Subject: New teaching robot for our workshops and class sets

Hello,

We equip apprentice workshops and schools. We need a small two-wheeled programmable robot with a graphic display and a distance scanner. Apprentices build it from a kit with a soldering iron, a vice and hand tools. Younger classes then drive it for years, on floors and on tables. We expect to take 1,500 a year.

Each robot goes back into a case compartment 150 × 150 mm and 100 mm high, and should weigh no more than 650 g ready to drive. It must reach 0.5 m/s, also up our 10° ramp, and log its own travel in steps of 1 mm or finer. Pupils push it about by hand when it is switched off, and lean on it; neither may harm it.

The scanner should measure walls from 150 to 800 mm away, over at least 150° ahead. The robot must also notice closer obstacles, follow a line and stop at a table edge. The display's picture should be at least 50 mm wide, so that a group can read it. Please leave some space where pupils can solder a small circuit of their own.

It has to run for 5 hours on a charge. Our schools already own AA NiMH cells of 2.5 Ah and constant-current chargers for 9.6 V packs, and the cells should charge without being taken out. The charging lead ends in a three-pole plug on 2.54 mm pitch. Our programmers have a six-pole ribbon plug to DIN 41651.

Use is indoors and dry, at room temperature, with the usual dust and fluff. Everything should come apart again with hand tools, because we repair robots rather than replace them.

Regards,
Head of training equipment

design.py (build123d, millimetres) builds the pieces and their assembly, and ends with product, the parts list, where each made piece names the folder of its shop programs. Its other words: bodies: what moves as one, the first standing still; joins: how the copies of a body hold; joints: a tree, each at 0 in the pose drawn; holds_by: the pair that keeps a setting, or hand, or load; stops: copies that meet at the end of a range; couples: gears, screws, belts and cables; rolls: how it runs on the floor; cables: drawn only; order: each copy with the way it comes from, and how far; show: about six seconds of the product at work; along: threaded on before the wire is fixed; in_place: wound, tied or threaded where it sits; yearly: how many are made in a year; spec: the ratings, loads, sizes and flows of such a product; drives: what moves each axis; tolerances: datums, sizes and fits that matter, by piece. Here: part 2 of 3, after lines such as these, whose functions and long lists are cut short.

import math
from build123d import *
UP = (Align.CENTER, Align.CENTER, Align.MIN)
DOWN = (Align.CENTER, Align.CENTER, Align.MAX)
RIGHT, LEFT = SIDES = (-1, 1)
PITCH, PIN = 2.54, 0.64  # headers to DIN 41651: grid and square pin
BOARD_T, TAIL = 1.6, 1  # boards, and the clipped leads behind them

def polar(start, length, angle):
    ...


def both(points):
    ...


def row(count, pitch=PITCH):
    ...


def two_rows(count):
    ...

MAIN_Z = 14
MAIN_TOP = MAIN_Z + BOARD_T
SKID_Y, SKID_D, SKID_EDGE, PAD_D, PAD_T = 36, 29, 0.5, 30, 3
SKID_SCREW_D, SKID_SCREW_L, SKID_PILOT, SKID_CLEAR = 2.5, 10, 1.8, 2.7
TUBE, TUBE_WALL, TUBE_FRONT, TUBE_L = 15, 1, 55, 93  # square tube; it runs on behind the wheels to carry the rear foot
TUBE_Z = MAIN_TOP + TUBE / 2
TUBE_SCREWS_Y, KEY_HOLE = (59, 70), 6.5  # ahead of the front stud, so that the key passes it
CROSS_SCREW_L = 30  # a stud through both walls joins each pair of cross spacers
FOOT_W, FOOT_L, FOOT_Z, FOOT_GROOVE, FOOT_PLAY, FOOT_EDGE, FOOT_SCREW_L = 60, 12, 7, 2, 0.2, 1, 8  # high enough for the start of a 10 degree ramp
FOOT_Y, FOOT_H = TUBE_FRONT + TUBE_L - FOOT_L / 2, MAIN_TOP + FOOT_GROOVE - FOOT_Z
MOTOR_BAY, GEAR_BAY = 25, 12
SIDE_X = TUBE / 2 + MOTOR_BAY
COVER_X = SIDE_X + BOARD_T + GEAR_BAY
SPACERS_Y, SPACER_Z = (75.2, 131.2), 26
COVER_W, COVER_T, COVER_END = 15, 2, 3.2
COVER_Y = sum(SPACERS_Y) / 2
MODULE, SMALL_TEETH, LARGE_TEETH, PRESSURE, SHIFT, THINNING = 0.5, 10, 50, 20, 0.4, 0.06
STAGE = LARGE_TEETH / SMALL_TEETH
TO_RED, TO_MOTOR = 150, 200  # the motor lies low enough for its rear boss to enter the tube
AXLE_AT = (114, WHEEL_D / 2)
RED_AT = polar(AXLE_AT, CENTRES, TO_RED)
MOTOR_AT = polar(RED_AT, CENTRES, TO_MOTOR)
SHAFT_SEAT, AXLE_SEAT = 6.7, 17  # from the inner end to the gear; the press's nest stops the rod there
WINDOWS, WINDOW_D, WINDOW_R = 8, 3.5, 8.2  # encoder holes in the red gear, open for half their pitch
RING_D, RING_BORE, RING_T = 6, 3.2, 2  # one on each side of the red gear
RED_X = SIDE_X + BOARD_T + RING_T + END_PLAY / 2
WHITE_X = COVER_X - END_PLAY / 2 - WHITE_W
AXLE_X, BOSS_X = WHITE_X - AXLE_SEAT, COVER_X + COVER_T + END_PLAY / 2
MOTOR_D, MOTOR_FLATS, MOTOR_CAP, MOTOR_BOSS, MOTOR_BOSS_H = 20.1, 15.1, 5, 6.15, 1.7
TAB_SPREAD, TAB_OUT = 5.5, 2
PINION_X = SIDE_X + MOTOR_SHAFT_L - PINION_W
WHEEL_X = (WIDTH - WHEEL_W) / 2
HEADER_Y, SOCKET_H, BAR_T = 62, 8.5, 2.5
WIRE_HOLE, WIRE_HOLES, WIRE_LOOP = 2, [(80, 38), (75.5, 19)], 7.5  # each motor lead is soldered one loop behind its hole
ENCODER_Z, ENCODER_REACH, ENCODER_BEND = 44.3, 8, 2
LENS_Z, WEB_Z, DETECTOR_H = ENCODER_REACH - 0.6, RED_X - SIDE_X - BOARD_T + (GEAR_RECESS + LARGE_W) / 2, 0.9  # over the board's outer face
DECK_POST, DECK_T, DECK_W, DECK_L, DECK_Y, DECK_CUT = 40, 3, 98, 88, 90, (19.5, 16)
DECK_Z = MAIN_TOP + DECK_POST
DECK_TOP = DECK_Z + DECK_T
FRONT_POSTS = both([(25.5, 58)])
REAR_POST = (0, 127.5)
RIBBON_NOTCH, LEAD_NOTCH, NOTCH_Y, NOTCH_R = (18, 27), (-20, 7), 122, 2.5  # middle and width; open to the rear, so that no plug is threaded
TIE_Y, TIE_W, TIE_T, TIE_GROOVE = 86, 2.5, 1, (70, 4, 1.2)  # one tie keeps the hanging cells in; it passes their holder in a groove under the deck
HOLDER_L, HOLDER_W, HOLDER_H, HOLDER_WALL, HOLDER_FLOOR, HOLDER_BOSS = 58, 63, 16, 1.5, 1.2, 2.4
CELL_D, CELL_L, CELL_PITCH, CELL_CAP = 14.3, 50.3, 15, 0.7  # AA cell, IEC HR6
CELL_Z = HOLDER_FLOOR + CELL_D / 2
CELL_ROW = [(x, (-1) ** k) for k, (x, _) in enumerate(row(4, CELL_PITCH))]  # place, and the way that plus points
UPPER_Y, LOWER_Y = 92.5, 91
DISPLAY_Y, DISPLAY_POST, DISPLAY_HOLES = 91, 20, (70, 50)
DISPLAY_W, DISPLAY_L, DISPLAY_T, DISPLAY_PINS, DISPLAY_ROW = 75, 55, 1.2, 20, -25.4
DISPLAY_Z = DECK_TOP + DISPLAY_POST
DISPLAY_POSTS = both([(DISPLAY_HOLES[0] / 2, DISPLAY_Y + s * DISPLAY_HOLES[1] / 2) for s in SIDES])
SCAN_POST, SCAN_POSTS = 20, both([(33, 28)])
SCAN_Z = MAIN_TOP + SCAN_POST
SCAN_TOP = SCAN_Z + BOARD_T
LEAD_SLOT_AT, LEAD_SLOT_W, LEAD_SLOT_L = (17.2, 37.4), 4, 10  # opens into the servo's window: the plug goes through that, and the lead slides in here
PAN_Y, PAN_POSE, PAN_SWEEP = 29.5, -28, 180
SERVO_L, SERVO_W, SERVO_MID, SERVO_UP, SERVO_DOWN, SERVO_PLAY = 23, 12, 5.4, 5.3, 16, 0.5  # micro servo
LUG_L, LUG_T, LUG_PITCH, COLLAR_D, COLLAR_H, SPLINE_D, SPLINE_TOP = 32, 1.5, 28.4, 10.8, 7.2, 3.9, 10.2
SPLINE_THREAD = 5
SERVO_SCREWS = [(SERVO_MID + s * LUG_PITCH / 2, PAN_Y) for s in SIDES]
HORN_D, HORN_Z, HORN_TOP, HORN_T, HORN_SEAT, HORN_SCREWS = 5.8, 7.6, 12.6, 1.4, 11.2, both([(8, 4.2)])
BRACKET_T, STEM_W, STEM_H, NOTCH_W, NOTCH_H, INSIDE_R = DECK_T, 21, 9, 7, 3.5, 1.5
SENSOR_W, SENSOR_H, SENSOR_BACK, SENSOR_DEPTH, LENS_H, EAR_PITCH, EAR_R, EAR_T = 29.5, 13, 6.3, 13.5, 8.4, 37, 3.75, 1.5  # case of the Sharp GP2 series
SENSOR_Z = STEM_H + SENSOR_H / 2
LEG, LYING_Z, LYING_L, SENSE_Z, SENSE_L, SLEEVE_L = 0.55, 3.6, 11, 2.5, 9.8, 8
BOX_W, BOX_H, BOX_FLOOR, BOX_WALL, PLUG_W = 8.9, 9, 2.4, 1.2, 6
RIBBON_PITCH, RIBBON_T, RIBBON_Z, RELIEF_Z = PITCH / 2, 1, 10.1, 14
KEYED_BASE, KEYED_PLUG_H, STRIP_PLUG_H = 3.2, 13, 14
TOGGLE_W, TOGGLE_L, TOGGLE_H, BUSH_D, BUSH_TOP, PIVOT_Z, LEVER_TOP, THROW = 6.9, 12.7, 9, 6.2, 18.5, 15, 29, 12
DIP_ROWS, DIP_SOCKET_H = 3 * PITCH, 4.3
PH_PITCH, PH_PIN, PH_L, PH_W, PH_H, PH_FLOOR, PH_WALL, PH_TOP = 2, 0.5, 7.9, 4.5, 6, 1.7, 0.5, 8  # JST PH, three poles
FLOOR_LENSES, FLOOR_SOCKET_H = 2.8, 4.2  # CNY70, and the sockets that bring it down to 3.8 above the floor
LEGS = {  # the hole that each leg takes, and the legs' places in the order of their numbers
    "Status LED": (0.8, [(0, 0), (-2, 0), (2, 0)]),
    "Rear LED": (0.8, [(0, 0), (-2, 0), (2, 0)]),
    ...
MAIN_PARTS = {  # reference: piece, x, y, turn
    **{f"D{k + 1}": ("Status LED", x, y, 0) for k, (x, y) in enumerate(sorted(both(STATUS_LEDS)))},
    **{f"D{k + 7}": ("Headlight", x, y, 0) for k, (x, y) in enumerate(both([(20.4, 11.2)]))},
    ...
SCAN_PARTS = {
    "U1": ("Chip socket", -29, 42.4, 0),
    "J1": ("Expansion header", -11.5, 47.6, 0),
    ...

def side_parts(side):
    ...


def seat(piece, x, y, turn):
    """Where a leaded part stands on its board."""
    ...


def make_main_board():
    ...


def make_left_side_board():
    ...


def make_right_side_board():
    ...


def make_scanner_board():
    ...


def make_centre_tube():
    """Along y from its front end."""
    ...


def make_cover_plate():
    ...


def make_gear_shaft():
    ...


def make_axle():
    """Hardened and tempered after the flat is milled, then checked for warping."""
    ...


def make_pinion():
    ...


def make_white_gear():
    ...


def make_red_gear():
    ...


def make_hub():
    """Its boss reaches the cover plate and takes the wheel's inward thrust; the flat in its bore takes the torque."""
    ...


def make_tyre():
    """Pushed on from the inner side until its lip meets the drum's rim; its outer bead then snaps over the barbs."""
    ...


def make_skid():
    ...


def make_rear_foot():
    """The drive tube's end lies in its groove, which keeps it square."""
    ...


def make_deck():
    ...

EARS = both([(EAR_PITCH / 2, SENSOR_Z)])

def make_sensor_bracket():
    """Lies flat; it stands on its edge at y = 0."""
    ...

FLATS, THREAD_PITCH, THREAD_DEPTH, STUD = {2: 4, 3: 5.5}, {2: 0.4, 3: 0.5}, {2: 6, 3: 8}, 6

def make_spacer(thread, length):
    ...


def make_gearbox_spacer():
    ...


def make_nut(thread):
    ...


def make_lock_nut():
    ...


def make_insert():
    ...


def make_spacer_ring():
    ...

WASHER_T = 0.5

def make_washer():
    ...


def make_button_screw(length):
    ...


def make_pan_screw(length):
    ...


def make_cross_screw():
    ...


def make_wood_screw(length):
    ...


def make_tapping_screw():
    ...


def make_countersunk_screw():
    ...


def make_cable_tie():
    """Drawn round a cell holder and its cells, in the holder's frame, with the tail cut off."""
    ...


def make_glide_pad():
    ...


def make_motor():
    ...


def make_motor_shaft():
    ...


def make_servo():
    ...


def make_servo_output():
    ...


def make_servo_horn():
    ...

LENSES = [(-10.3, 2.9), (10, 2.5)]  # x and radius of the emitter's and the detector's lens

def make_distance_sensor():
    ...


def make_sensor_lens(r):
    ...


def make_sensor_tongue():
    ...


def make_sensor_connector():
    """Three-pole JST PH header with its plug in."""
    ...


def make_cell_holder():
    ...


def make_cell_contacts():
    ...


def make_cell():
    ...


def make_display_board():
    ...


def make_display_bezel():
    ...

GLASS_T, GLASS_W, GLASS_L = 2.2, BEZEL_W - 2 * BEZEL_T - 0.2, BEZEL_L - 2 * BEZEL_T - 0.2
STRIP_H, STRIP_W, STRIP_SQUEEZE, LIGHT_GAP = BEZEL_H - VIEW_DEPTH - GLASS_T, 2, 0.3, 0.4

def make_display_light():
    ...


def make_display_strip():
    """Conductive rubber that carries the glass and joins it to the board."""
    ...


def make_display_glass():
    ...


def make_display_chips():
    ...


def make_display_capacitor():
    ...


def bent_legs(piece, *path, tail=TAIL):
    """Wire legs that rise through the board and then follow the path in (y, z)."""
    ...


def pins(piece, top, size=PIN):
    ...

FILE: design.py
def led_body(d, length):
    with BuildPart() as body:
        with BuildSketch(Plane.XZ):
            with BuildLine():
                Polyline((0, length), (0, 0), (d / 2 + 0.4, 0), (d / 2 + 0.4, 1), (d / 2, 1), (d / 2, length - d / 2))
                TangentArc((d / 2, length - d / 2), (0, length), tangent=(0, 1))
            make_face()
        revolve(axis=Axis.Z)
    return body.part


LED_D, LED_L, LED_RAISE = 5, 8.6, 1.8


def make_status_led():
    with BuildPart() as led:
        with Locations((0, 0, LED_RAISE)):
            add(led_body(LED_D, LED_L))
        add(bent_legs("Status LED", (0, LED_RAISE + 0.5)))
    return led.part


def make_lying_led(piece):
    """Shines toward -y."""
    with BuildPart() as led:
        with Locations(Location((0, LED_L - LYING_L, LYING_Z), (90, 0, 0))):
            add(led_body(LED_D, LED_L))
        add(bent_legs(piece, (0, LYING_Z), (LED_L - LYING_L - 0.5, LYING_Z)))
    return led.part


def make_phototransistor():
    with BuildPart() as sensor:
        with Locations(Location((0, 5.2 - SENSE_L, SENSE_Z), (90, 0, 0))):
            add(led_body(3, 5.2))
        add(bent_legs("Phototransistor", (0, SENSE_Z), (4.7 - SENSE_L, SENSE_Z), tail=0.3))
    return sensor.part


def make_sleeve():
    with BuildPart() as sleeve:
        with Locations(Location((0, 0.7 - SENSE_L, SENSE_Z), (-90, 0, 0))):
            Cylinder(2.2, SLEEVE_L, align=UP)
            Cylinder(1.89, SLEEVE_L, align=UP, mode=Mode.SUBTRACT)
    return sleeve.part


def make_encoder_led():
    """Side-looker that faces the board from beyond the red gear."""
    with BuildPart() as led:
        with Locations((0, -ENCODER_BEND, ENCODER_REACH)):
            Box(4.4, 5.7, 1.5, align=(Align.CENTER, Align.MAX, Align.CENTER))
        with Locations((0, RED_AT[1] + WINDOW_R - ENCODER_Z, LENS_Z)):
            Sphere(0.8)
    return led.part


def make_encoder_legs():
    return bent_legs("Encoder LED", (0, ENCODER_REACH), (-ENCODER_BEND, ENCODER_REACH))


def make_floor_socket():
    """Two short strips side by side."""
    with BuildPart() as socket:
        Box(2 * FLOOR_LENSES, 2 * PITCH, FLOOR_SOCKET_H, align=UP)
        add(pin_seats("Floor socket", FLOOR_SOCKET_H - 3.2, 3.2, 0.5), mode=Mode.SUBTRACT)
        add(bent_legs("Floor socket", (0, 0.5), tail=0))
    return socket.part


def make_floor_sensor():
    with BuildPart() as sensor:
        with Locations((0, 0, FLOOR_SOCKET_H)):
            Box(7, 7, 6, align=UP)
        with Locations(*[(x, 0, FLOOR_SOCKET_H + 6) for x, _ in row(2, FLOOR_LENSES)]):
            Hole(1.1, 0.6)
        with Locations(*[(x, y, FLOOR_SOCKET_H) for x, y in LEGS["Floor socket"][1]]):
            Box(0.5, 0.5, 3, align=DOWN)
    return sensor.part


def make_receiver():
    with BuildPart() as receiver:
        with Locations((0, 0, 0.8)):
            Box(6, 3.6, 7, align=UP)
        with Locations((0, -1.2, 5.2)):
            Sphere(2.3)
        add(bent_legs("Receiver", (0, 1.2)))
    return receiver.part


def make_trimmer():
    with BuildPart() as trimmer:
        with BuildSketch(Plane.XZ):
            with Locations((0, 4.5)):
                Circle(3.2)
                Rectangle(6.4, 4, align=(Align.CENTER, Align.MAX))
        extrude(amount=1.7, both=True)
        add(bent_legs("Trimmer", (0, 1)))
    return trimmer.part


def make_trimmer_rotor():
    with BuildPart() as rotor:
        with Locations(Location((0, -1.7, 4.5), (90, 0, 0))):
            Cylinder(2.4, 0.8, align=UP)
            with Locations((0, 0, 0.8)):
                Box(0.7, 3, 1, mode=Mode.SUBTRACT)
    return rotor.part


def make_speaker():
    with BuildPart() as speaker:
        Cylinder(6, 8.5, align=UP)
        fillet(speaker.edges().group_by(Axis.Z)[-1], 0.5)
        with Locations((0, 0, 8.5)):
            Hole(1, 2)
        add(bent_legs("Speaker", (0, 0.5)))
    return speaker.part


def make_toggle_case():
    with BuildPart() as case:
        Box(TOGGLE_W - 0.6, TOGGLE_L, TOGGLE_H, align=UP)
        with GridLocations(TOGGLE_W - 0.6, 4.7, 2, 2):  # grooves in its sides
            Box(0.8, 1.6, 4, align=UP, mode=Mode.SUBTRACT)
        with Locations(*LEGS["Toggle case"][1]):
            Box(1.2, 0.8, BOARD_T + TAIL, align=DOWN)
    return case.part


LEVER_D = 2.4


def make_toggle_bush():
    with BuildPart() as bush:
        with Locations((0, 0, TOGGLE_H + 0.5)):
            Box(TOGGLE_W, TOGGLE_L, 5.5, align=DOWN)
        Box(TOGGLE_W - 0.6, TOGGLE_L, TOGGLE_H, align=UP, mode=Mode.SUBTRACT)
        with Locations((0, 0, TOGGLE_H - 2)):
            Box(TOGGLE_W, 3, 1.6, mode=Mode.SUBTRACT)
        with BuildSketch(Plane.XZ):
            crests = [(BUSH_D / 2 - 0.35 * (k % 2), TOGGLE_H + 0.5 + k * (BUSH_TOP - TOGGLE_H - 0.5) / 27) for k in range(28)]
            Polygon((0, TOGGLE_H + 0.5), *crests, (0, BUSH_TOP), align=None)
        revolve(axis=Axis.Z)
        with Locations((0, -BUSH_D / 2, TOGGLE_H + 0.5)):  # keyway
            Box(0.9, 1.2, BUSH_TOP, align=UP, mode=Mode.SUBTRACT)
        with Locations((0, 0, PIVOT_Z)):
            Sphere(1.8, mode=Mode.SUBTRACT)
            throw = math.radians(THROW)
            Cylinder((BUSH_TOP - PIVOT_Z) * math.tan(throw) + LEVER_D / 2 / math.cos(throw), BUSH_TOP, align=UP, mode=Mode.SUBTRACT)
    return bush.part


def make_toggle_lever():
    with BuildPart() as lever:
        with BuildSketch(Plane.XZ):
            with BuildLine():
                Polyline((0, LEVER_TOP), (0, PIVOT_Z), (LEVER_D / 2, PIVOT_Z), (LEVER_D / 2, BUSH_TOP + 1), (1.5, LEVER_TOP - 1.5))
                TangentArc((1.5, LEVER_TOP - 1.5), (0, LEVER_TOP), tangent=(0, 1))
            make_face()
        revolve(axis=Axis.Z)
        with Locations((0, 0, PIVOT_Z)):
            Sphere(1.75)
    return lever.part


def pin_seats(piece, z, depth, size=PIN):
    """The contacts of a plug or socket, which grip the square pins."""
    with BuildPart() as seats:
        with Locations(*[(x, y, z) for x, y in LEGS[piece][1]]):
            Box(size - 0.02, size - 0.02, depth, align=UP)
    return seats.part


def make_box_header(piece):
    length = len(LEGS[piece][1]) / 2 * PITCH + 7.6
    with BuildPart() as header:
        Box(length, BOX_W, BOX_H, align=UP)
        with Locations((0, 0, BOX_FLOOR)):
            Box(length - 2 * BOX_WALL, BOX_W - 2 * BOX_WALL, BOX_H, align=UP, mode=Mode.SUBTRACT)
        with Locations((0, -BOX_W / 2, BOX_FLOOR)):  # keyway
            Box(4.5, 3 * BOX_WALL, BOX_H, align=UP, mode=Mode.SUBTRACT)
        with Locations(*both([(length / 2, 0)])):
            Box(2 * BOX_WALL, 3.2, 6, align=UP, mode=Mode.SUBTRACT)
        add(pins(piece, BOX_H - 0.6))
    return header.part


def make_ribbon_plug(piece, ribbon_z):
    ways = len(LEGS[piece][1])
    length = ways / 2 * PITCH + 4.6
    with BuildPart() as plug:
        with Locations((0, 0, BOX_FLOOR)):
            Box(length, PLUG_W, max(ribbon_z + 1.6, 13) - BOX_FLOOR, align=UP)
        chamfer(plug.faces().sort_by(Axis.Z)[-1].edges(), 0.4)
        with Locations((0, -PLUG_W / 2, BOX_FLOOR)):  # key
            Box(3.8, 2.2, BOX_H - BOX_FLOOR + 0.4, align=UP)
        with Locations((0, 0, ribbon_z)):
            Box(ways * RIBBON_PITCH, PLUG_W, RIBBON_T + 0.2, mode=Mode.SUBTRACT)
        with Locations(*[(s * length / 2, 0, BOX_H) for s in SIDES]):  # latches of the clamping cap
            Box(1, 3, BOX_H, align=UP, mode=Mode.SUBTRACT)
        add(pin_seats(piece, BOX_FLOOR, BOX_H - BOX_FLOOR - 0.3), mode=Mode.SUBTRACT)
    return plug.part


def make_keyed_header(piece):
    """Molex KK 254 header with its friction wall at +y."""
    length = len(LEGS[piece][1]) * PITCH
    with BuildPart() as header:
        with Locations((0, 0.4, 0)):
            Box(length, 5.8, KEYED_BASE, align=UP)
        with BuildSketch(Plane.YZ):
            Polygon((2.45, 0), (3.3, 0), (3.3, 10.5), (2.7, 11.5), (2.45, 11.5), align=None)
        extrude(amount=length / 2 - 0.8, both=True)
        add(pins(piece, 10.5))
    return header.part


def make_battery_plug():
    with BuildPart() as plug:
        with Locations((0, 0, KEYED_BASE)):
            Box(5.9, 4.8, KEYED_PLUG_H, align=UP)
        add(pin_seats("Battery header", KEYED_BASE, 8), mode=Mode.SUBTRACT)
        with Locations(*[(x, 0, KEYED_BASE + KEYED_PLUG_H) for x, _ in row(2)]):
            Box(1.9, 3, 3, align=DOWN, mode=Mode.SUBTRACT)
    return plug.part


def make_pin_header(piece):
    with BuildPart() as header:
        Box(len(LEGS[piece][1]) * PITCH, BAR_T, BAR_T, align=UP)
        add(pins(piece, BAR_T + 5.8))
    return header.part


def make_strip_plug(piece, height):
    with BuildPart() as plug:
        with Locations((0, 0, BAR_T)):
            Box(len(LEGS[piece][1]) * PITCH, BAR_T, height, align=UP)
        add(pin_seats(piece, BAR_T, 6), mode=Mode.SUBTRACT)
        with Locations(*[(x, 0, BAR_T + height) for x, _ in LEGS[piece][1]]):
            Box(1.7, 1.7, height / 7, align=DOWN, mode=Mode.SUBTRACT)
    return plug.part


def make_sensor_header():
    with BuildPart() as header:
        Box(PH_L, PH_W, PH_H, align=UP)
        with Locations((0, 0, PH_FLOOR)):
            Box(PH_L - 2 * PH_WALL, PH_W - 2 * PH_WALL, PH_H, align=UP, mode=Mode.SUBTRACT)
        with Locations((0, -PH_W / 2, PH_FLOOR)):  # keyway
            Box(3, 3 * PH_WALL, PH_H, align=UP, mode=Mode.SUBTRACT)
        add(pins("Sensor header", PH_H - 0.6, PH_PIN))
    return header.part


def make_sensor_plug():
    with BuildPart() as plug:
        with Locations((0, 0, PH_FLOOR)):
            Box(PH_L - 2 * PH_WALL - 0.1, PH_W - 2 * PH_WALL - 0.1, PH_TOP - PH_FLOOR, align=UP)
        with Locations((0, PH_WALL - PH_W / 2, PH_FLOOR)):  # key
            Box(2.8, 2 * PH_WALL, PH_TOP - PH_FLOOR, align=UP)
        with Locations((0, 0, PH_TOP)):  # rim to grip
            Box(PH_L, PH_W, 1, align=DOWN)
        add(pin_seats("Sensor header", PH_FLOOR, PH_H - PH_FLOOR - 0.3, PH_PIN), mode=Mode.SUBTRACT)
        with Locations(*[(x, 0, PH_TOP) for x, _ in LEGS["Sensor header"][1]]):
            Box(1.5, 2, 2, align=DOWN, mode=Mode.SUBTRACT)
    return plug.part


def make_side_socket():
    with BuildPart() as socket:
        Box(5 * PITCH, 5, SOCKET_H, align=UP)
        add(pins("Side socket", 1))
        add(pin_seats("Side socket", SOCKET_H - 6.5, 6.5), mode=Mode.SUBTRACT)
    return socket.part


def make_edge_header():
    with BuildPart() as bar:
        with Locations((0, 0, SOCKET_H)):
            Box(5 * PITCH, 5, BAR_T, align=UP)
            with Locations(*two_rows(5)):
                Box(PIN, PIN, BAR_T, align=UP, mode=Mode.SUBTRACT)
    return bar.part


EDGE_TAIL = 4


def make_edge_pins():
    """Their tails lie on both faces of the side board."""
    with BuildPart() as posts:
        for x, y in two_rows(5):
            with Locations((x, y, SOCKET_H + BAR_T)):
                Box(PIN, PIN, BAR_T + 6, align=DOWN)
            with Locations((x, math.copysign(BOARD_T / 2 + 0.4, y), SOCKET_H + BAR_T)):
                Box(1.3, 0.8, EDGE_TAIL, align=UP)
    return posts.part


def make_chip_socket():
    with BuildPart() as socket:
        Box(DIP_ROWS + PITCH, 7 * PITCH, DIP_SOCKET_H, align=UP)
        with Locations((0, 0, DIP_SOCKET_H)):
            Box(DIP_ROWS - PITCH, 7 * PITCH, 0.8, align=DOWN, mode=Mode.SUBTRACT)
        with Locations(*[(x, y, DIP_SOCKET_H) for x, y in LEGS["Chip socket"][1]]):
            Box(0.28, 0.48, 3, align=DOWN, mode=Mode.SUBTRACT)
        add(bent_legs("Chip socket", (0, 0.5)))
    return socket.part


def make_chip():
    with BuildPart() as chip:
        with Locations((0, 0, DIP_SOCKET_H + 0.2)):
            Box(6.4, 18.6, 3.3, align=UP)
        chamfer(chip.faces().sort_by(Axis.Z)[-1].edges(), 0.4)
        with Locations((0, 9.3, DIP_SOCKET_H + 3.5)):
            Hole(1, 0.8)
    return chip.part


def make_chip_legs():
    with BuildPart() as legs:
        for x, y in LEGS["Chip socket"][1]:
            with Locations((x, y, DIP_SOCKET_H)):
                Box(0.3, 0.5, 2.8, align=DOWN)
                Box(0.3, 1.5, 2, align=UP)
            with Locations((math.copysign(3.5, x), y, DIP_SOCKET_H + 2)):
                Box(0.6, 1.5, 0.3, align=DOWN)
    return legs.part


# ---- Where things stand

MAIN = Pos(0, 0, MAIN_Z)
SCAN = Pos(0, 0, SCAN_Z)
SIDE = {s: Plane((s * SIDE_X, *AXLE_AT), (0, s, 0), (s, 0, 0)).location for s in SIDES}
BOARDS = [("Main board-1", MAIN, MAIN_PARTS), ("Scanner board-1", SCAN, SCAN_PARTS), ("Right side board-1", SIDE[RIGHT], side_parts(RIGHT)), ("Left side board-1", SIDE[LEFT], side_parts(LEFT))]
UPPER = Pos(0, UPPER_Y, DECK_TOP)
LOWER = Pos(0, LOWER_Y, DECK_Z) * Rot(0, 0, 90) * Rot(180, 0, 0)
DISPLAY = Pos(0, DISPLAY_Y, DISPLAY_Z)
SERVO = Pos(0, PAN_Y, SCAN_TOP)
HEAD = SERVO * Rot(0, 0, PAN_POSE)
BRACKET = HEAD * Pos(0, HORN_SCREWS[0][1] + BRACKET_T / 2, HORN_TOP) * Rot(90, 0, 0)
SENSOR = BRACKET * Pos(0, SENSOR_Z, BRACKET_T)
OVER = Rot(180, 0, 0)


def seats(piece):
    return [board * seat(*part) for _, board, parts in BOARDS for part in parts.values() if part[0] == piece]


def across(x, place, turn=0):
    """Right and left: z points outward, and x is turned up from the rear."""
    return [Plane((s * x, *place), (0, *polar((0, 0), 1, turn)), (s, 0, 0)).location for s in SIDES]


def at_spacers(x):
    return [across(x, (y, SPACER_Z))[k] for k in range(2) for y in SPACERS_Y]


def meshed(turn, count, toward, mate):
    """The turn at which a gear lying toward that angle meshes with one of this turn."""
    return toward + 180 + 180 / mate - (turn - toward) * count / mate


WHITE_TURN = TO_RED
RED_TURN = meshed(WHITE_TURN, LARGE_TEETH, TO_RED, SMALL_TEETH) + 3 * 360 / SMALL_TEETH
PINION_TURN = meshed(RED_TURN, LARGE_TEETH, TO_MOTOR, SMALL_TEETH)
CELLS = [holder * Pos(plus * (HOLDER_L / 2 - HOLDER_WALL - CELL_CAP - CELL_L), y, CELL_Z) * Rot(0, plus * 90, 0) for holder in (UPPER, LOWER) for y, plus in CELL_ROW]


def copies(piece, places):
    return [place * piece for place in places]


if __name__ == "__main__":
    assembly = Compound(children=[
        MAIN * make_main_board(),  # Main board-1
        SIDE[RIGHT] * make_right_side_board(),  # Right side board-1
        SIDE[LEFT] * make_left_side_board(),  # Left side board-1
        SCAN * make_scanner_board(),  # Scanner board-1
        Pos(0, SKID_Y, PAD_T) * make_skid(),  # Skid-1
        Pos(0, SKID_Y, 0) * make_glide_pad(),  # Glide pad-1
        Pos(0, SKID_Y, MAIN_TOP) * make_wood_screw(SKID_SCREW_L),  # Skid screw-1
        Pos(0, TUBE_FRONT, TUBE_Z) * make_centre_tube(),  # Centre tube-1
        Pos(0, FOOT_Y, FOOT_Z) * make_rear_foot(),  # Rear foot-1
        Pos(0, FOOT_Y, MAIN_TOP + TUBE_WALL) * make_wood_screw(FOOT_SCREW_L),  # Foot screw-1
        *copies(make_button_screw(8), [Pos(0, y, MAIN_TOP + TUBE_WALL) for y in TUBE_SCREWS_Y]),  # Tube screw
        *copies(make_washer(), [Pos(0, y, MAIN_Z) * OVER for y in TUBE_SCREWS_Y]),  # Tube washer
        *copies(make_lock_nut(), [Pos(0, y, MAIN_Z - WASHER_T) * OVER for y in TUBE_SCREWS_Y]),  # Tube nut
        *copies(make_spacer(3, MOTOR_BAY), at_spacers(TUBE / 2)),  # Cross spacer
        *copies(make_cross_screw(), at_spacers(CROSS_SCREW_L / 2)[:2]),  # Cross screw
        *copies(make_gearbox_spacer(), at_spacers(SIDE_X + BOARD_T)),  # Gearbox spacer
        *copies(make_cover_plate(), [Plane((s * (COVER_X + COVER_T / 2), COVER_Y, SPACER_Z), (0, 1, 0), (1, 0, 0)).location for s in SIDES]),  # Cover plate
        *copies(make_button_screw(6), at_spacers(COVER_X + COVER_T)),  # Cover screw
        *copies(make_motor(), across(SIDE_X, MOTOR_AT, 180)),  # Motor
        *copies(make_motor_shaft(), across(SIDE_X, MOTOR_AT)),  # Motor shaft
        *copies(make_pinion(), across(PINION_X, MOTOR_AT, PINION_TURN)),  # Pinion
        *copies(make_red_gear(), across(RED_X, RED_AT, RED_TURN)),  # Red gear
        *copies(make_gear_shaft(), across(RED_X - SHAFT_SEAT, RED_AT)),  # Gear shaft
        *copies(make_spacer_ring(), across(SIDE_X + BOARD_T, RED_AT) + across(COVER_X - RING_T, RED_AT)),  # Spacer ring
        *copies(make_white_gear(), across(WHITE_X, AXLE_AT, WHITE_TURN)),  # White gear
        *copies(make_axle(), across(AXLE_X, AXLE_AT)),  # Axle
        *copies(make_hub(), across(WHEEL_X, AXLE_AT)),  # Hub
        *copies(make_tyre(), across(WHEEL_X, AXLE_AT)),  # Tyre
        *copies(make_spacer(3, DECK_POST), [Pos(*p, MAIN_TOP) for p in FRONT_POSTS]),  # Deck post
        Pos(*REAR_POST, MAIN_TOP + TUBE) * make_spacer(3, DECK_POST - TUBE),  # Rear post-1
        *copies(make_spacer(3, SCAN_POST), [Pos(*p, MAIN_TOP) for p in SCAN_POSTS]),  # Scanner post
        *copies(make_button_screw(6), [Pos(*p, MAIN_Z) * OVER for p in FRONT_POSTS + SCAN_POSTS] + [Pos(*REAR_POST, MAIN_TOP + TUBE - TUBE_WALL) * OVER]),  # Post screw
        Pos(0, DECK_Y, DECK_Z) * make_deck(),  # Deck-1
        *copies(make_insert(), [holder * Pos(0, s * CELL_PITCH) for holder in (UPPER, LOWER) for s in SIDES]),  # Deck insert
        *copies(make_button_screw(8), [Pos(*p, DECK_TOP) for p in FRONT_POSTS + [REAR_POST]]),  # Deck screw
        *copies(make_cell_holder(), [UPPER, LOWER]),  # Cell holder
        *copies(make_cell_contacts(), [UPPER, LOWER]),  # Cell contacts
        *copies(make_countersunk_screw(), [holder * Pos(0, s * CELL_PITCH, HOLDER_BOSS) for holder in (UPPER, LOWER) for s in SIDES]),  # Holder screw
        *copies(make_cell(), CELLS),  # Cell
        LOWER * Pos(TIE_Y - LOWER_Y, 0) * make_cable_tie(),  # Cable tie-1
        *copies(make_spacer(2, DISPLAY_POST), [Pos(*p, DECK_TOP) for p in DISPLAY_POSTS]),  # Display post
        *copies(make_pan_screw(6), [Pos(*p, DECK_Z) * OVER for p in DISPLAY_POSTS] + [Pos(*p, DISPLAY_Z + DISPLAY_T) for p in DISPLAY_POSTS]),  # Display screw
        DISPLAY * make_display_board(),  # Display board-1
        DISPLAY * make_display_bezel(),  # Display bezel-1
        DISPLAY * make_display_light(),  # Display backlight-1
        *copies(make_display_strip(), [DISPLAY * Pos(0, s * (GLASS_L - STRIP_W) / 2) for s in SIDES]),  # Display contact strip
        DISPLAY * make_display_glass(),  # Display glass-1
        DISPLAY * make_display_chips(),  # Display chips-1
        DISPLAY * make_display_capacitor(),  # Display capacitor-1
        *copies(make_button_screw(6), [Pos(*p, SCAN_TOP) for p in SCAN_POSTS]),  # Scanner screw
        SERVO * make_servo(),  # Servo-1
        *copies(make_pan_screw(6), [Pos(*p, SCAN_TOP + LUG_T) for p in SERVO_SCREWS]),  # Servo screw
        *copies(make_nut(2), [Pos(*p, SCAN_Z) * OVER * Rot(0, 0, 30) for p in SERVO_SCREWS]),  # Servo nut
        HEAD * make_servo_output(),  # Servo output-1
        HEAD * make_servo_horn(),  # Servo horn-1
        HEAD * Pos(0, 0, HORN_SEAT) * make_pan_screw(5),  # Horn screw-1
        BRACKET * make_sensor_bracket(),  # Sensor bracket-1
        *copies(make_tapping_screw(), [HEAD * Pos(*p, HORN_TOP - HORN_T) * OVER for p in HORN_SCREWS]),  # Bracket screw
        SENSOR * make_distance_sensor(),  # Distance sensor-1
        SENSOR * Pos(LENSES[0][0], 0, SENSOR_DEPTH - 4) * make_sensor_lens(LENSES[0][1]),  # Emitter lens-1
        SENSOR * Pos(LENSES[1][0], 0, SENSOR_DEPTH - 4) * make_sensor_lens(LENSES[1][1]),  # Detector lens-1
        SENSOR * make_sensor_tongue(),  # Sensor tongue-1
        SENSOR * make_sensor_connector(),  # Sensor connector-1
        *copies(make_button_screw(10), [BRACKET * Pos(*p, BRACKET_T + EAR_T) for p in EARS]),  # Sensor screw
        *copies(make_lock_nut(), [BRACKET * Pos(*p) * OVER for p in EARS]),  # Sensor nut
        *copies(make_status_led(), seats("Status LED")),  # Status LED
        *copies(make_lying_led("Rear LED"), seats("Rear LED")),  # Rear LED
        *copies(make_lying_led("Headlight"), seats("Headlight")),  # Headlight
        *copies(make_lying_led("Emitter"), seats("Emitter")),  # Emitter
        *copies(make_phototransistor(), seats("Phototransistor")),  # Phototransistor
        *copies(make_sleeve(), seats("Phototransistor")),  # Sleeve
        *copies(make_floor_socket(), seats("Floor socket")),  # Floor socket
        *copies(make_floor_sensor(), seats("Floor socket")),  # Floor sensor
        *copies(make_encoder_led(), seats("Encoder LED")),  # Encoder LED
        *copies(make_encoder_legs(), seats("Encoder LED")),  # Encoder legs
        *copies(make_receiver(), seats("Receiver")),  # Receiver
        *copies(make_trimmer(), seats("Trimmer")),  # Trimmer
        *copies(make_trimmer_rotor(), seats("Trimmer")),  # Trimmer rotor
        *copies(make_speaker(), seats("Speaker")),  # Speaker
        *copies(make_toggle_case(), seats("Toggle case")),  # Toggle case
        *copies(make_toggle_bush(), seats("Toggle case")),  # Toggle bush
        *copies(make_toggle_lever(), seats("Toggle case")),  # Toggle lever
        *copies(make_keyed_header("Battery header"), seats("Battery header")),  # Battery header
        *copies(make_battery_plug(), seats("Battery header")),  # Battery plug
        *copies(make_keyed_header("Charge header"), seats("Charge header")),  # Charge header
        *copies(make_pin_header("Jumper header"), seats("Jumper header")),  # Jumper header
        *copies(make_strip_plug("Jumper header", 7), seats("Jumper header")),  # Jumper
        *copies(make_pin_header("Servo header"), seats("Servo header")),  # Servo header
        *copies(make_strip_plug("Servo header", STRIP_PLUG_H), seats("Servo header")),  # Servo plug
        *copies(make_sensor_header(), seats("Sensor header")),  # Sensor header
        *copies(make_sensor_plug(), seats("Sensor header")),  # Sensor plug
        *copies(make_box_header("Programming header"), seats("Programming header")),  # Programming header
        *copies(make_box_header("Expansion header"), seats("Expansion header")),  # Expansion header
        *copies(make_ribbon_plug("Expansion header", RIBBON_Z), seats("Expansion header")),  # Expansion plug
        *copies(make_box_header("Display header"), seats("Display header")),  # Display header
        *copies(make_ribbon_plug("Display header", RELIEF_Z), seats("Display header")),  # Display plug
        *copies(make_side_socket(), seats("Side socket")),  # Side socket
        *copies(make_edge_header(), seats("Side socket")),  # Edge header
        *copies(make_edge_pins(), seats("Side socket")),  # Edge pins
        *copies(make_chip_socket(), seats("Chip socket")),  # Chip socket
        *copies(make_chip(), seats("Chip socket")),  # Scanner controller
        *copies(make_chip_legs(), seats("Chip socket")),  # Controller legs
    ])


# ---- Cables

def point(place, *local):
    return (place * Pos(*local)).position


def bends(corners, radius, body="frame"):
    """Points and directions along straight runs between corners, each corner rounded to the radius."""
    corners = [Vector(c) for c in corners]
    ways = [(b - a).normalized() for a, b in zip(corners, corners[1:])]
    stations = [(corners[0], ways[0])]
    for corner, before, after in zip(corners[1:], ways, ways[1:]):
        reach = radius * math.tan(math.radians(before.get_angle(after)) / 2)
        if (corner - before * reach - stations[-1][0]).dot(before) > 0.5:
            stations.append((corner - before * reach, before))
        if (corner + after * reach - stations[-1][0]).length > 0.1:
            stations.append((corner + after * reach, after))
    if (corners[-1] - stations[-1][0]).dot(ways[-1]) > 0.3:
        stations.append((corners[-1], ways[-1]))
    return [[body, [round(v, 2) for v in p], [round(v, 3) for v in way]] for p, way in stations]


def cable(d, colour, through):
    return {"d": d, "finish": f"{colour} plastic", "through": through}


RISE_Y = UPPER_Y + HOLDER_W / 2 + 1.5  # behind the upper holder


def display_ribbon():
    """Rearward over the motors, up through the deck's notch, and forward over the cells, fanning out to the solder row."""
    plug, rise, over = seats("Display header")[0], RISE_Y, DECK_TOP + HOLDER_H + 0.9
    under, row_y = DECK_Z - HOLDER_H - 2, DISPLAY_Y + DISPLAY_ROW
    for k, ((dx, _), (pad, _)) in enumerate(zip(row(DISPLAY_PINS, RIBBON_PITCH), row(DISPLAY_PINS))):
        x, y, z = point(plug, dx, -PLUG_W / 2, RELIEF_Z)
        aside = RIBBON_NOTCH[0] + dx
        way = [(x, y, z), (x, y + PLUG_W + 1.2, z), (x, 63, under), (x, 88, under), (aside, 118, under), (aside, rise, under), (aside, rise, over), (aside, 119, over),
               (pad, 74, over), (pad, row_y, over), (pad, row_y, DISPLAY_Z + DISPLAY_T + 0.8)]
        yield cable(RIBBON_T, "#b8bab8" if k else "#c04868", bends(way, 3.3))


def scanner_ribbon():
    lower, upper = seats("Expansion header")
    for k, (dx, _) in enumerate(row(10, RIBBON_PITCH)):
        a, b = point(lower, dx, -PLUG_W / 2, RIBBON_Z), point(upper, dx, -PLUG_W / 2, RIBBON_Z)
        way = [a, (a.X, a.Y + 9, a.Z), (a.X, 36, SCAN_Z - 3.6), (b.X - 1, 59.5, SCAN_Z - 3.6), (b.X, 59.5, b.Z), b]
        yield cable(RIBBON_T, "#b8bab8" if k else "#c04868", bends(way, 5))


def battery_leads():
    front, rear = seats("Battery header")
    side = -HOLDER_L / 2
    for k, colour in enumerate(("#d8304c", "black")):
        a, b = (point(plug, (0.5 - k) * PITCH, 0, KEYED_BASE + KEYED_PLUG_H - 3) for plug in (front, rear))
        z, high, x = DECK_TOP + 1.6 + 1.6 * k, 48 + 1.6 * k, LEAD_NOTCH[0] + 1.6 * (k - 0.5)
        upper = [a, (a.X, a.Y, 35), (-34.5, a.Y + 1, high - 1), (-34, 80, high), (-34, RISE_Y, high), (x, RISE_Y, high), (x, RISE_Y, z), (side - 2, RISE_Y + 1, z), (side - 2, 112, z), (side, 106 + 3 * k, z)]
        lower = [b, (b.X, b.Y, 36), (-36, b.Y - 3, 43), (-HOLDER_W / 2, b.Y - 4, 48)]
        yield cable(1.4, colour, bends(upper, 4.5))
        yield cable(1.4, colour, bends(lower, 4.5))


def motor_leads():
    face, tab_x, tab_y = SIDE_X + BOARD_T, TUBE / 2 + MOTOR_CAP / 2 + 0.2, MOTOR_AT[0] - MOTOR_FLATS / 2 - TAB_OUT / 2 - 0.3
    for s in SIDES:
        for (y, z), tab_z, colour in zip(WIRE_HOLES, (MOTOR_AT[1] + TAB_SPREAD, MOTOR_AT[1] - TAB_SPREAD), ("#d8303c", "black")):
            way = [(face, y + WIRE_LOOP, z), (face + 3.8, y + WIRE_LOOP, z), (face + 3.8, y, z), (SIDE_X - 3, y, z), (22, tab_y, tab_z), (tab_x, tab_y, tab_z)]
            yield cable(1.2, colour, bends([(s * a, b, c) for a, b, c in way], 3.7))


def servo_lead():
    """Ground, 5 V and pulse."""
    hole_x, hole_y = LEAD_SLOT_AT[0], LEAD_SLOT_AT[1] + LEAD_SLOT_L / 2 - 2
    for k, colour in zip((-1, 0, 1), ("black", "#b02838", "white")):
        a = point(seats("Servo header")[0], k * PITCH, 0, BAR_T + STRIP_PLUG_H - 2)
        low, top, out = SCAN_TOP - SERVO_DOWN + 2.5, a.Z + 4.8, SERVO_MID + SERVO_L / 2
        way = [(out, PAN_Y - 1.1 * k, low), (out + 5 + k, PAN_Y - 1.1 * k, low), (out + 5 + k, hole_y - 3, low + 2), (hole_x + 1.1 * k, hole_y, SCAN_Z - 3), (hole_x + 1.1 * k, hole_y, top), (a.X, a.Y, top), a]
        yield cable(1, colour, bends(way, 3.2))


def sensor_lead():
    """Pole for pole in the Sharp GP2's order: output, ground and 5 V."""
    for k, colour in zip((-1, 0, 1), ("white", "black", "#b02838")):
        b = point(seats("Sensor header")[0], k * PH_PITCH, 0, PH_TOP - 2)
        head = [point(HEAD, k * PH_PITCH, y, HORN_TOP + z) for y, z in ((-0.5, 1.9), (3.5, 1.3), (7, 1.3))]
        z = DECK_Z - 3 + 1.1 * k
        loop = [(3 + k, 45, z), (-4, 59.5, z), (22, 59.5, z), (b.X, 50, z), (b.X, b.Y, z), b]  # slack for the whole sweep, under the deck
        yield cable(1, colour, bends(head, 6, "head") + bends(loop, 3.2))


# ---- Product

def made(folder, material, finish):
    return {"folder": folder, "material": material, "finish": finish}


def unit(name, material, finish, grams, **more):
    return {"bought": name, "material": material, "finish": finish, "grams": grams, **more}


def thread(male, d, start, end, pitch=None):
    return {"male": male, "d": d, "pitch": pitch or THREAD_PITCH[d], "from": [0, 0, start], "to": [0, 0, end]}


def standoff(d, length, grams, finish="nickel"):
    ends = [thread(False, d, 0, THREAD_DEPTH[d]), thread(False, d, length, length - THREAD_DEPTH[d])]
    return unit(f"hexagon standoff M{d} x {length}, female-female, {FLATS[d]} across flats, brass", "brass", finish, grams, threads=ends)


def n(piece, *numbers):
    return [f"{piece}-{k}" for k in numbers]


def every(piece, count=None):
    return n(piece, *range(1, (count or len(seats(piece))) + 1))


def put(names, way=None, travel=15):
    return {"put": names, "from": [round(v, 4) for v in way], "travel": travel} if way else {"put": names}


ABOVE, BELOW = (0, 0, 1), (0, 0, -1)
AHEAD = tuple(point(Rot(0, 0, PAN_POSE), 0, -1, 0))
NAMES = {RIGHT: "right", LEFT: "left"}
NUMBER = {RIGHT: 1, LEFT: 2}
MOTOR_NAME = "small brushed DC motor 130, FA-130 case, 9.6 V, 1.5 W, 8500 rpm, knurled shaft end"
SERVO_NAME = "hobby servo micro 9 g, plastic gears, 5 V, 0.15 N m"
SENSOR_NAME = "infrared distance sensor of the Sharp GP2 type, 10 to 100 cm, 5 V, with JST PH plug"
DISPLAY_NAME = "graphic LCD module 128 x 64 dots, 75 x 55, 5 V, yellow-green backlight"
HOLDER_NAME = "battery holder 4 x AA, 58 x 63 x 16, leads, 4.8 V"
TOGGLE_NAME = "toggle switch for boards, on-off-on, SPDT, 5 A 28 V"
DISPLAY_UNIT = ["Display board-1", "Display bezel-1", "Display backlight-1", *every("Display contact strip", 2), "Display glass-1", "Display chips-1", "Display capacitor-1"]
SENSOR_UNIT = ["Distance sensor-1", "Emitter lens-1", "Detector lens-1", "Sensor tongue-1", "Sensor connector-1"]


def soldered():
    for piece in LEGS:
        boards = [name for name, _, parts in BOARDS for part in parts.values() if part[0] == piece]
        for k, board in enumerate(boards):
            yield [f"{'Encoder legs' if piece == 'Encoder LED' else piece}-{k + 1}", board, "solder"]


def side_groups(s):
    k, out, inward, name = NUMBER[s], (s, 0, 0), (-s, 0, 0), NAMES[s]
    return [
        {"group": f"{name} side", "steps": [put([f"{name.title()} side board-1"]), put(n("Edge header", k) + n("Edge pins", k), BELOW), put(n("Rear LED", k), inward)] + [put(["Speaker-1"], out)] * (s == LEFT)},
        {"group": f"{name} motor", "steps": [put(n("Motor", k) + n("Motor shaft", k)), put(n("Pinion", k), out)]},  # with the shaft's rear end on the anvil
        {"group": f"{name} red", "steps": [put(n("Red gear", k)), put(n("Gear shaft", k), inward, 25)]},
        {"group": f"{name} white", "steps": [put(n("White gear", k)), put(n("Axle", k), inward, 40)]},
        {"group": f"{name} wheel", "steps": [put(n("Hub", k)), put(n("Tyre", k), inward, 20)]},
    ]


def side_steps(s):
    k, out, name = NUMBER[s], (s, 0, 0), NAMES[s]
    pair = (2 * k - 1, 2 * k)
    return [
        put(n("Cross spacer", *pair), out),
        put([f"@{name} motor"], out, 30),
        put([f"@{name} side"], out),
        put(n("Gearbox spacer", *pair), out),
        put(n("Spacer ring", k), out),
        put([f"@{name} red"], out, 25),
        put(n("Encoder LED", k) + n("Encoder legs", k), out),  # soldered with the board's other parts, and only bent over the gear now
        put([f"@{name} white"], out, 30),
        put(n("Spacer ring", k + 2), out),
        put(n("Cover plate", k), out, 20),
        put(n("Cover screw", *pair), out),
    ]


def cell_steps(k, holder, way):
    first = 4 * k - 3
    moves = lambda j, aside: [(-CELL_ROW[j][1], 0, 0)] + [(0, aside * 3.6, 1.2)] * abs(aside) + [(0, 0, 20)]  # against the spring, from under the clip, and out
    cells = [{"put": n("Cell", first + j), "path": [list(point(holder, *move) - holder.position) for move in moves(j, aside)]} for j, aside in ((0, 1), (3, -1), (1, 0), (2, 0))]
    return [put(n("Cell holder", k) + n("Cell contacts", k), way), put(n("Holder screw", 2 * k - 1, 2 * k), way, 20), *cells]


product = {
    "name": "Two-wheeled teaching robot with display and distance scanner",
    "yearly": 1500,
    "pieces": {
        "Main board": made("main_board", "FR4", "green"),
        "Right side board": made("right_side_board", "FR4", "green"),
        "Left side board": made("left_side_board", "FR4", "green"),
        "Scanner board": made("scanner_board", "FR4", "green"),
        "Centre tube": made("centre_tube", "aluminium 6063-T6", "aluminium"),
        "Cover plate": made("cover_plate", "aluminium 6063-T6", "aluminium"),
        "Gear shaft": made("gear_shaft", "tool steel O1", "steel"),
        "Axle": made("axle", "tool steel O1", "steel"),
        "Pinion": made("pinion", "PA6", "white plastic"),
        "Red gear": made("red_gear", "acetal (POM)", "#d01828 plastic"),
        "White gear": made("white_gear", "acetal (POM)", "white plastic"),
        "Hub": made("hub", "PA6", "#4a505a plastic"),
        "Tyre": made("tyre", "rubber NR", "#383b3e rubber"),
        "Skid": made("skid", "beech", "black paint"),
        "Rear foot": made("rear_foot", "beech", "black paint"),
        "Deck": made("deck", "PVC", "#26282b plastic"),
        "Sensor bracket": made("sensor_bracket", "PVC", "#26282b plastic"),
        "Glide pad": unit("self-adhesive PTFE furniture glide 30 x 3", "PTFE on a rubber core", "#8a8e98 plastic", 3),
        "Skid screw": unit("round-head wood screw DIN 96 2.5 x 10", "brass", "brass", 0.5, threads=[thread(True, SKID_SCREW_D, -BOARD_T, -SKID_SCREW_L, -1.1)]),
        "Foot screw": unit("round-head wood screw 2.5 x 8", "brass", "brass", 0.4, threads=[thread(True, SKID_SCREW_D, -TUBE_WALL, -FOOT_SCREW_L, -1.1)]),
        "Spacer ring": unit("round spacer M3 x 2, bore 3.2, outside 6, nylon", "PA6", "white plastic", 0.05),
        "Cable tie": unit("cable tie 2.5 x 200, nylon, 80 N", "PA6", "black plastic", 0.5, flexible=True),
        "Cross screw": {"bought": f"ROD M3x{CROSS_SCREW_L}", "finish": "zinc steel"},
        **{name: {"bought": "ISO7380 M3x6", "finish": "stainless steel"} for name in ("Cover screw", "Post screw", "Scanner screw")},
        **{name: {"bought": "ISO7380 M3x8", "finish": "stainless steel"} for name in ("Tube screw", "Deck screw")},
        "Sensor screw": {"bought": "ISO7380 M3x10", "finish": "stainless steel"},

        **{name: {"bought": "ISO7045 M2x6", "finish": "zinc steel"} for name in ("Display screw", "Servo screw")},
        **{name: {"bought": "ISO10511 M3"} for name in ("Tube nut", "Sensor nut")},
        "Horn screw": {"bought": "ISO7045 M2x5", "finish": "blackened steel"},
        "Deck insert": {"bought": "INSERT M2x3"},
        "Holder screw": {"bought": "ISO10642 M2x5"},
        "Bracket screw": {"bought": "TAPPING 1.4x5"},
        "Servo nut": {"bought": "ISO4032 M2"},
        "Tube washer": {"bought": "NYLON M3"},
        "Cross spacer": standoff(3, MOTOR_BAY, 4.8),
        "Rear post": standoff(3, DECK_POST - TUBE, 4.8),
        "Deck post": standoff(3, DECK_POST, 8.1),
        "Scanner post": standoff(3, SCAN_POST, 3.7),
        "Display post": standoff(2, DISPLAY_POST, 2, "#c8a888 metal"),
        "Gearbox spacer": unit("spacer bolt M3 x 12 with a 6 mm stud, 5.5 across flats, nickel-plated brass", "brass", "nickel", 2.7, threads=[thread(True, 3, 0, -STUD), thread(False, 3, GEAR_BAY, GEAR_BAY - STUD)]),
        "Motor": unit(MOTOR_NAME, "steel", "zinc steel", 16.6),
        "Motor shaft": unit(MOTOR_NAME, "steel", "steel", 0.8),
        "Servo": unit(SERVO_NAME, "PA6-GF30", "black plastic", 8.3),
        "Servo output": unit(SERVO_NAME, "acetal (POM)", "white plastic", 0.3, threads=[thread(False, 2, SPLINE_TOP, SPLINE_TOP - SPLINE_THREAD)]),
        "Servo horn": unit(SERVO_NAME, "acetal (POM)", "white plastic", 0.3),
        "Distance sensor": unit(SENSOR_NAME, "ABS", "#3c3e42 plastic", 2.8),
        "Emitter lens": unit(SENSOR_NAME, "acrylic", "glossy black plastic", 0.1),
        "Detector lens": unit(SENSOR_NAME, "acrylic", "glossy black plastic", 0.1),
        "Sensor tongue": unit(SENSOR_NAME, "phenolic laminate", "#c09850 plastic", 0.2),
        "Sensor connector": unit(SENSOR_NAME, "PA6", "white plastic", 0.4),
        "Cell holder": unit(HOLDER_NAME, "PP", "black plastic", 11),
        "Cell contacts": unit(HOLDER_NAME, "spring steel", "nickel", 2.5, flexible=True),
        "Cell": {"bought": "CELL AA", "finish": "#aab4b4 plastic", "grams": 27},
        "Display board": unit(DISPLAY_NAME, "FR4", "#2f9060 plastic", 9),
        "Display bezel": unit(DISPLAY_NAME, "mild steel", "black paint", 7),
        "Display backlight": unit(DISPLAY_NAME, "acrylic", "#56666e plastic", 6),
        "Display contact strip": unit(DISPLAY_NAME, "silicone", "#34363c rubber", 0.4),
        "Display glass": unit(DISPLAY_NAME, "glass", "#b4c0bc plastic", 13),
        "Display chips": unit(DISPLAY_NAME, "epoxy", "black plastic", 0.7),
        "Display capacitor": unit(DISPLAY_NAME, "epoxy", "#d8a828 plastic", 0.1),
        "Status LED": unit("two-colour LED 5 mm, red and green, diffused, common cathode", "epoxy", "#e8eaee plastic", 0.3),
        "Rear LED": unit("two-colour LED 5 mm, red and green, diffused, legs bent", "epoxy", "#e8eaee plastic", 0.3),
        "Headlight": unit("white LED 5 mm, 2250 mcd, 30 degrees", "epoxy", "clear", 0.3),
        "Emitter": unit("infrared LED 5 mm, 880 nm, SFH 485", "epoxy", "#7a5cc0 plastic", 0.3),
        "Phototransistor": unit("phototransistor 3 mm, SFH 309 FA", "epoxy", "glossy black plastic", 0.15),
        "Sleeve": unit("heat-shrink tube 4.8 mm, 8 long", "polyolefin", "black plastic", 0.04),
        "Floor socket": unit("pair of socket strips with turned contacts, 2 poles on 2.54, 4.2 high", "PBT-GF30", "black plastic", 0.3),
        "Floor sensor": unit("reflective sensor CNY70", "epoxy", "#34363c plastic", 0.7),
        "Encoder LED": unit("side-looking infrared LED IRL 80 A", "epoxy", "#e0b0b0 plastic", 0.1),
        "Encoder legs": unit("side-looking infrared LED IRL 80 A", "copper", "tin", 0.06),
        "Receiver": unit("remote-control receiver 36 kHz, TSOP 34836", "epoxy", "black plastic", 0.4),
        "Trimmer": unit("trimmer 10 k, 6 mm, upright", "PBT-GF30", "black plastic", 0.3),
        "Trimmer rotor": unit("trimmer 10 k, 6 mm, upright", "PA6", "white plastic", 0.05),
        "Speaker": unit("magnetic sound transducer 12 x 8.5, 2400 Hz, 42 ohm", "PBT-GF30", "black plastic", 2),
        "Toggle case": unit(TOGGLE_NAME, "bakelite", "black plastic", 1.5),
        "Toggle bush": unit(TOGGLE_NAME, "brass", "nickel", 2.1),
        "Toggle lever": unit(TOGGLE_NAME, "brass", "chrome", 0.7),
        "Battery header": unit("keyed pin header KK 254, 2 poles, 4 A", "PA6", "#eeeade plastic", 0.3),
        "Battery plug": unit("keyed crimp plug KK 254, 2 poles, 4 A", "PA6", "#eeeade plastic", 0.4),
        "Charge header": unit("keyed pin header KK 254, 3 poles, 4 A", "PA6", "#eeeade plastic", 0.4),
        "Jumper header": unit("jumper pin strip, 2 poles on 2.54", "PBT-GF30", "black plastic", 0.1),
        "Jumper": unit("jumper 2.54 mm, 3 A", "PBT-GF30", "red plastic", 0.15),
        "Servo header": unit("servo pin strip, 3 poles on 2.54", "PBT-GF30", "black plastic", 0.15),
        "Servo plug": unit("crimp plug 1x3, 2.54 mm pitch", "PBT-GF30", "black plastic", 0.4),
        "Sensor header": unit("keyed pin header JST PH, 3 poles, 2 A", "PA6", "black plastic", 0.15),
        "Sensor plug": unit("keyed crimp plug JST PH, 3 poles, 2 A", "PA6", "black plastic", 0.15),
        "Programming header": unit("box header 2x3, DIN 41651", "PBT-GF30", "black plastic", 1),
        "Expansion header": unit("box header 2x5, DIN 41651", "PBT-GF30", "black plastic", 1.4),
        "Display header": unit("box header 2x10, DIN 41651", "PBT-GF30", "black plastic", 2.4),
        "Expansion plug": unit("ribbon plug 2x5, DIN 41651", "PBT-GF30", "#2c2d30 plastic", 1.3),
        "Display plug": unit("ribbon plug 2x10 with strain relief, DIN 41651", "PBT-GF30", "#2c2d30 plastic", 2.6),
        "Side socket": unit("socket strip, 2 x 5 poles on 2.54, 3 A", "PBT-GF30", "black plastic", 0.8),
        "Edge header": unit("pin strip, 2 x 5 poles on 2.54, 3 A", "PBT-GF30", "black plastic", 0.2),
        "Edge pins": unit("pin strip, 2 x 5 poles on 2.54, 3 A", "brass", "tin", 0.5),
        "Chip socket": unit("IC socket DIP-14", "PBT-GF30", "#2c2d30 plastic", 0.8),
        "Scanner controller": unit("microcontroller ATtiny84-20PU, DIP-14", "epoxy", "#2c2d30 plastic", 0.8),
        "Controller legs": unit("microcontroller ATtiny84-20PU, DIP-14", "copper", "tin", 0.2),
    },
    "bodies": {
        "frame": ["Main board-1"],
        **{f"{NAMES[s]} wheel": [f"{p}-{NUMBER[s]}" for p in ("Axle", "White gear", "Hub", "Tyre")] for s in SIDES},
        **{f"{NAMES[s]} red gear": [f"{p}-{NUMBER[s]}" for p in ("Gear shaft", "Red gear")] for s in SIDES},
        **{f"{NAMES[s]} rotor": [f"{p}-{NUMBER[s]}" for p in ("Motor shaft", "Pinion")] for s in SIDES},
        "head": ["Servo output-1", "Servo horn-1", "Horn screw-1", "Sensor bracket-1", *SENSOR_UNIT, *every("Bracket screw", 2), *every("Sensor screw", 2), *every("Sensor nut", 2)],
        "lever": ["Toggle lever-1"],
    },
    "joins": [
        *soldered(),
        ["Edge pins-1", "Right side board-1", "solder"],
        ["Edge pins-2", "Left side board-1", "solder"],
        ["Glide pad-1", "Skid-1", "glue"],
        ["Cable tie-1", "Cell holder-2", "tie"],
        *[[insert, "Deck-1", "press"] for insert in every("Deck insert", 4)],  # knurled, and pressed in hot so that the plastic flows round them
        *[[f"Tyre-{k}", f"Hub-{k}", "snap"] for k in (1, 2)],
        *[[f"{a}-{k}", f"{b}-{k}", "press"] for k in (1, 2) for a, b in (("Pinion", "Motor shaft"), ("Red gear", "Gear shaft"), ("White gear", "Axle"), ("Hub", "Axle"))],
        # Plugs, jumpers, the socketed chip and the floor sensors are held by their spring contacts and pull off by hand
        ["Controller legs-1", "Chip socket-1", "press"],
        *[[a, b, "press"] for a, b in zip(every("Floor sensor", 4), every("Floor socket"))],
        *[[f"{port} plug-1", f"{port} header-1", "press"] for port in ("Display", "Servo", "Sensor")],
        *[[f"{a}-{k}", f"{b}-{k}", "press"] for k in (1, 2) for a, b in (
            ("Edge pins", "Side socket"), ("Battery plug", "Battery header"), ("Jumper", "Jumper header"), ("Expansion plug", "Expansion header"))],
        *[[a, b, "crimp"] for a, b in zip(every("Sleeve", 5), every("Phototransistor"))],  # shrunk on with hot air
    ],
    "joints": [
        *[{"name": f"{NAMES[s]} {part}", "type": "hinge", "on": "frame", "moves": f"{NAMES[s]} {part}", "at": [s * SIDE_X, *place], "axis": [1, 0, 0]}
          for s in SIDES for part, place in (("wheel", AXLE_AT), ("red gear", RED_AT), ("rotor", MOTOR_AT))],
        {"name": "pan", "type": "hinge", "on": "frame", "moves": "head", "at": [0, PAN_Y, SCAN_TOP + COLLAR_H], "axis": [0, 0, 1], "range": [-PAN_SWEEP / 2 - PAN_POSE, PAN_SWEEP / 2 - PAN_POSE]},
        {"name": "power switch", "type": "hinge", "on": "frame", "moves": "lever", "at": list(point(seats("Toggle case")[0], 0, 0, PIVOT_Z)), "axis": [1, 0, 0], "range": [-THROW, THROW], "holds_by": ["Toggle lever-1", "Toggle bush-1"]},  # the switch's own detent
    ],
    "stops": [{"joint": "power switch", "at": s * THROW, "between": ["Toggle lever-1", "Toggle bush-1"]} for s in SIDES],
    "couples": [
        *[{"follows": f"{NAMES[s]} red gear", "drive": f"{NAMES[s]} wheel", "ratio": -STAGE, "between": n("Red gear", NUMBER[s]) + n("White gear", NUMBER[s])} for s in SIDES],
        *[{"follows": f"{NAMES[s]} rotor", "drive": f"{NAMES[s]} red gear", "ratio": -STAGE, "between": n("Pinion", NUMBER[s]) + n("Red gear", NUMBER[s])} for s in SIDES],
    ],
    # Each motor stalls at 6.7 mN m and runs free at 8500 rpm; through 25:1 at 80 % that is 0.13 N m and 340 rpm, or 0.78 m/s.
    "drives": [
        *[{"joint": f"{NAMES[s]} wheel", "by": n("Motor", NUMBER[s]) + n("Motor shaft", NUMBER[s]), "rated": 0.03, "peak": 0.13, "speed": 2040} for s in SIDES],
        {"joint": "pan", "by": ["Servo-1", "Servo output-1"], "rated": 0.05, "peak": 0.15, "speed": 500},
    ],
    "rolls": {"along": [0, -1, 0], "wheels": [["right wheel", "Tyre-1"], ["left wheel", "Tyre-2"]]},
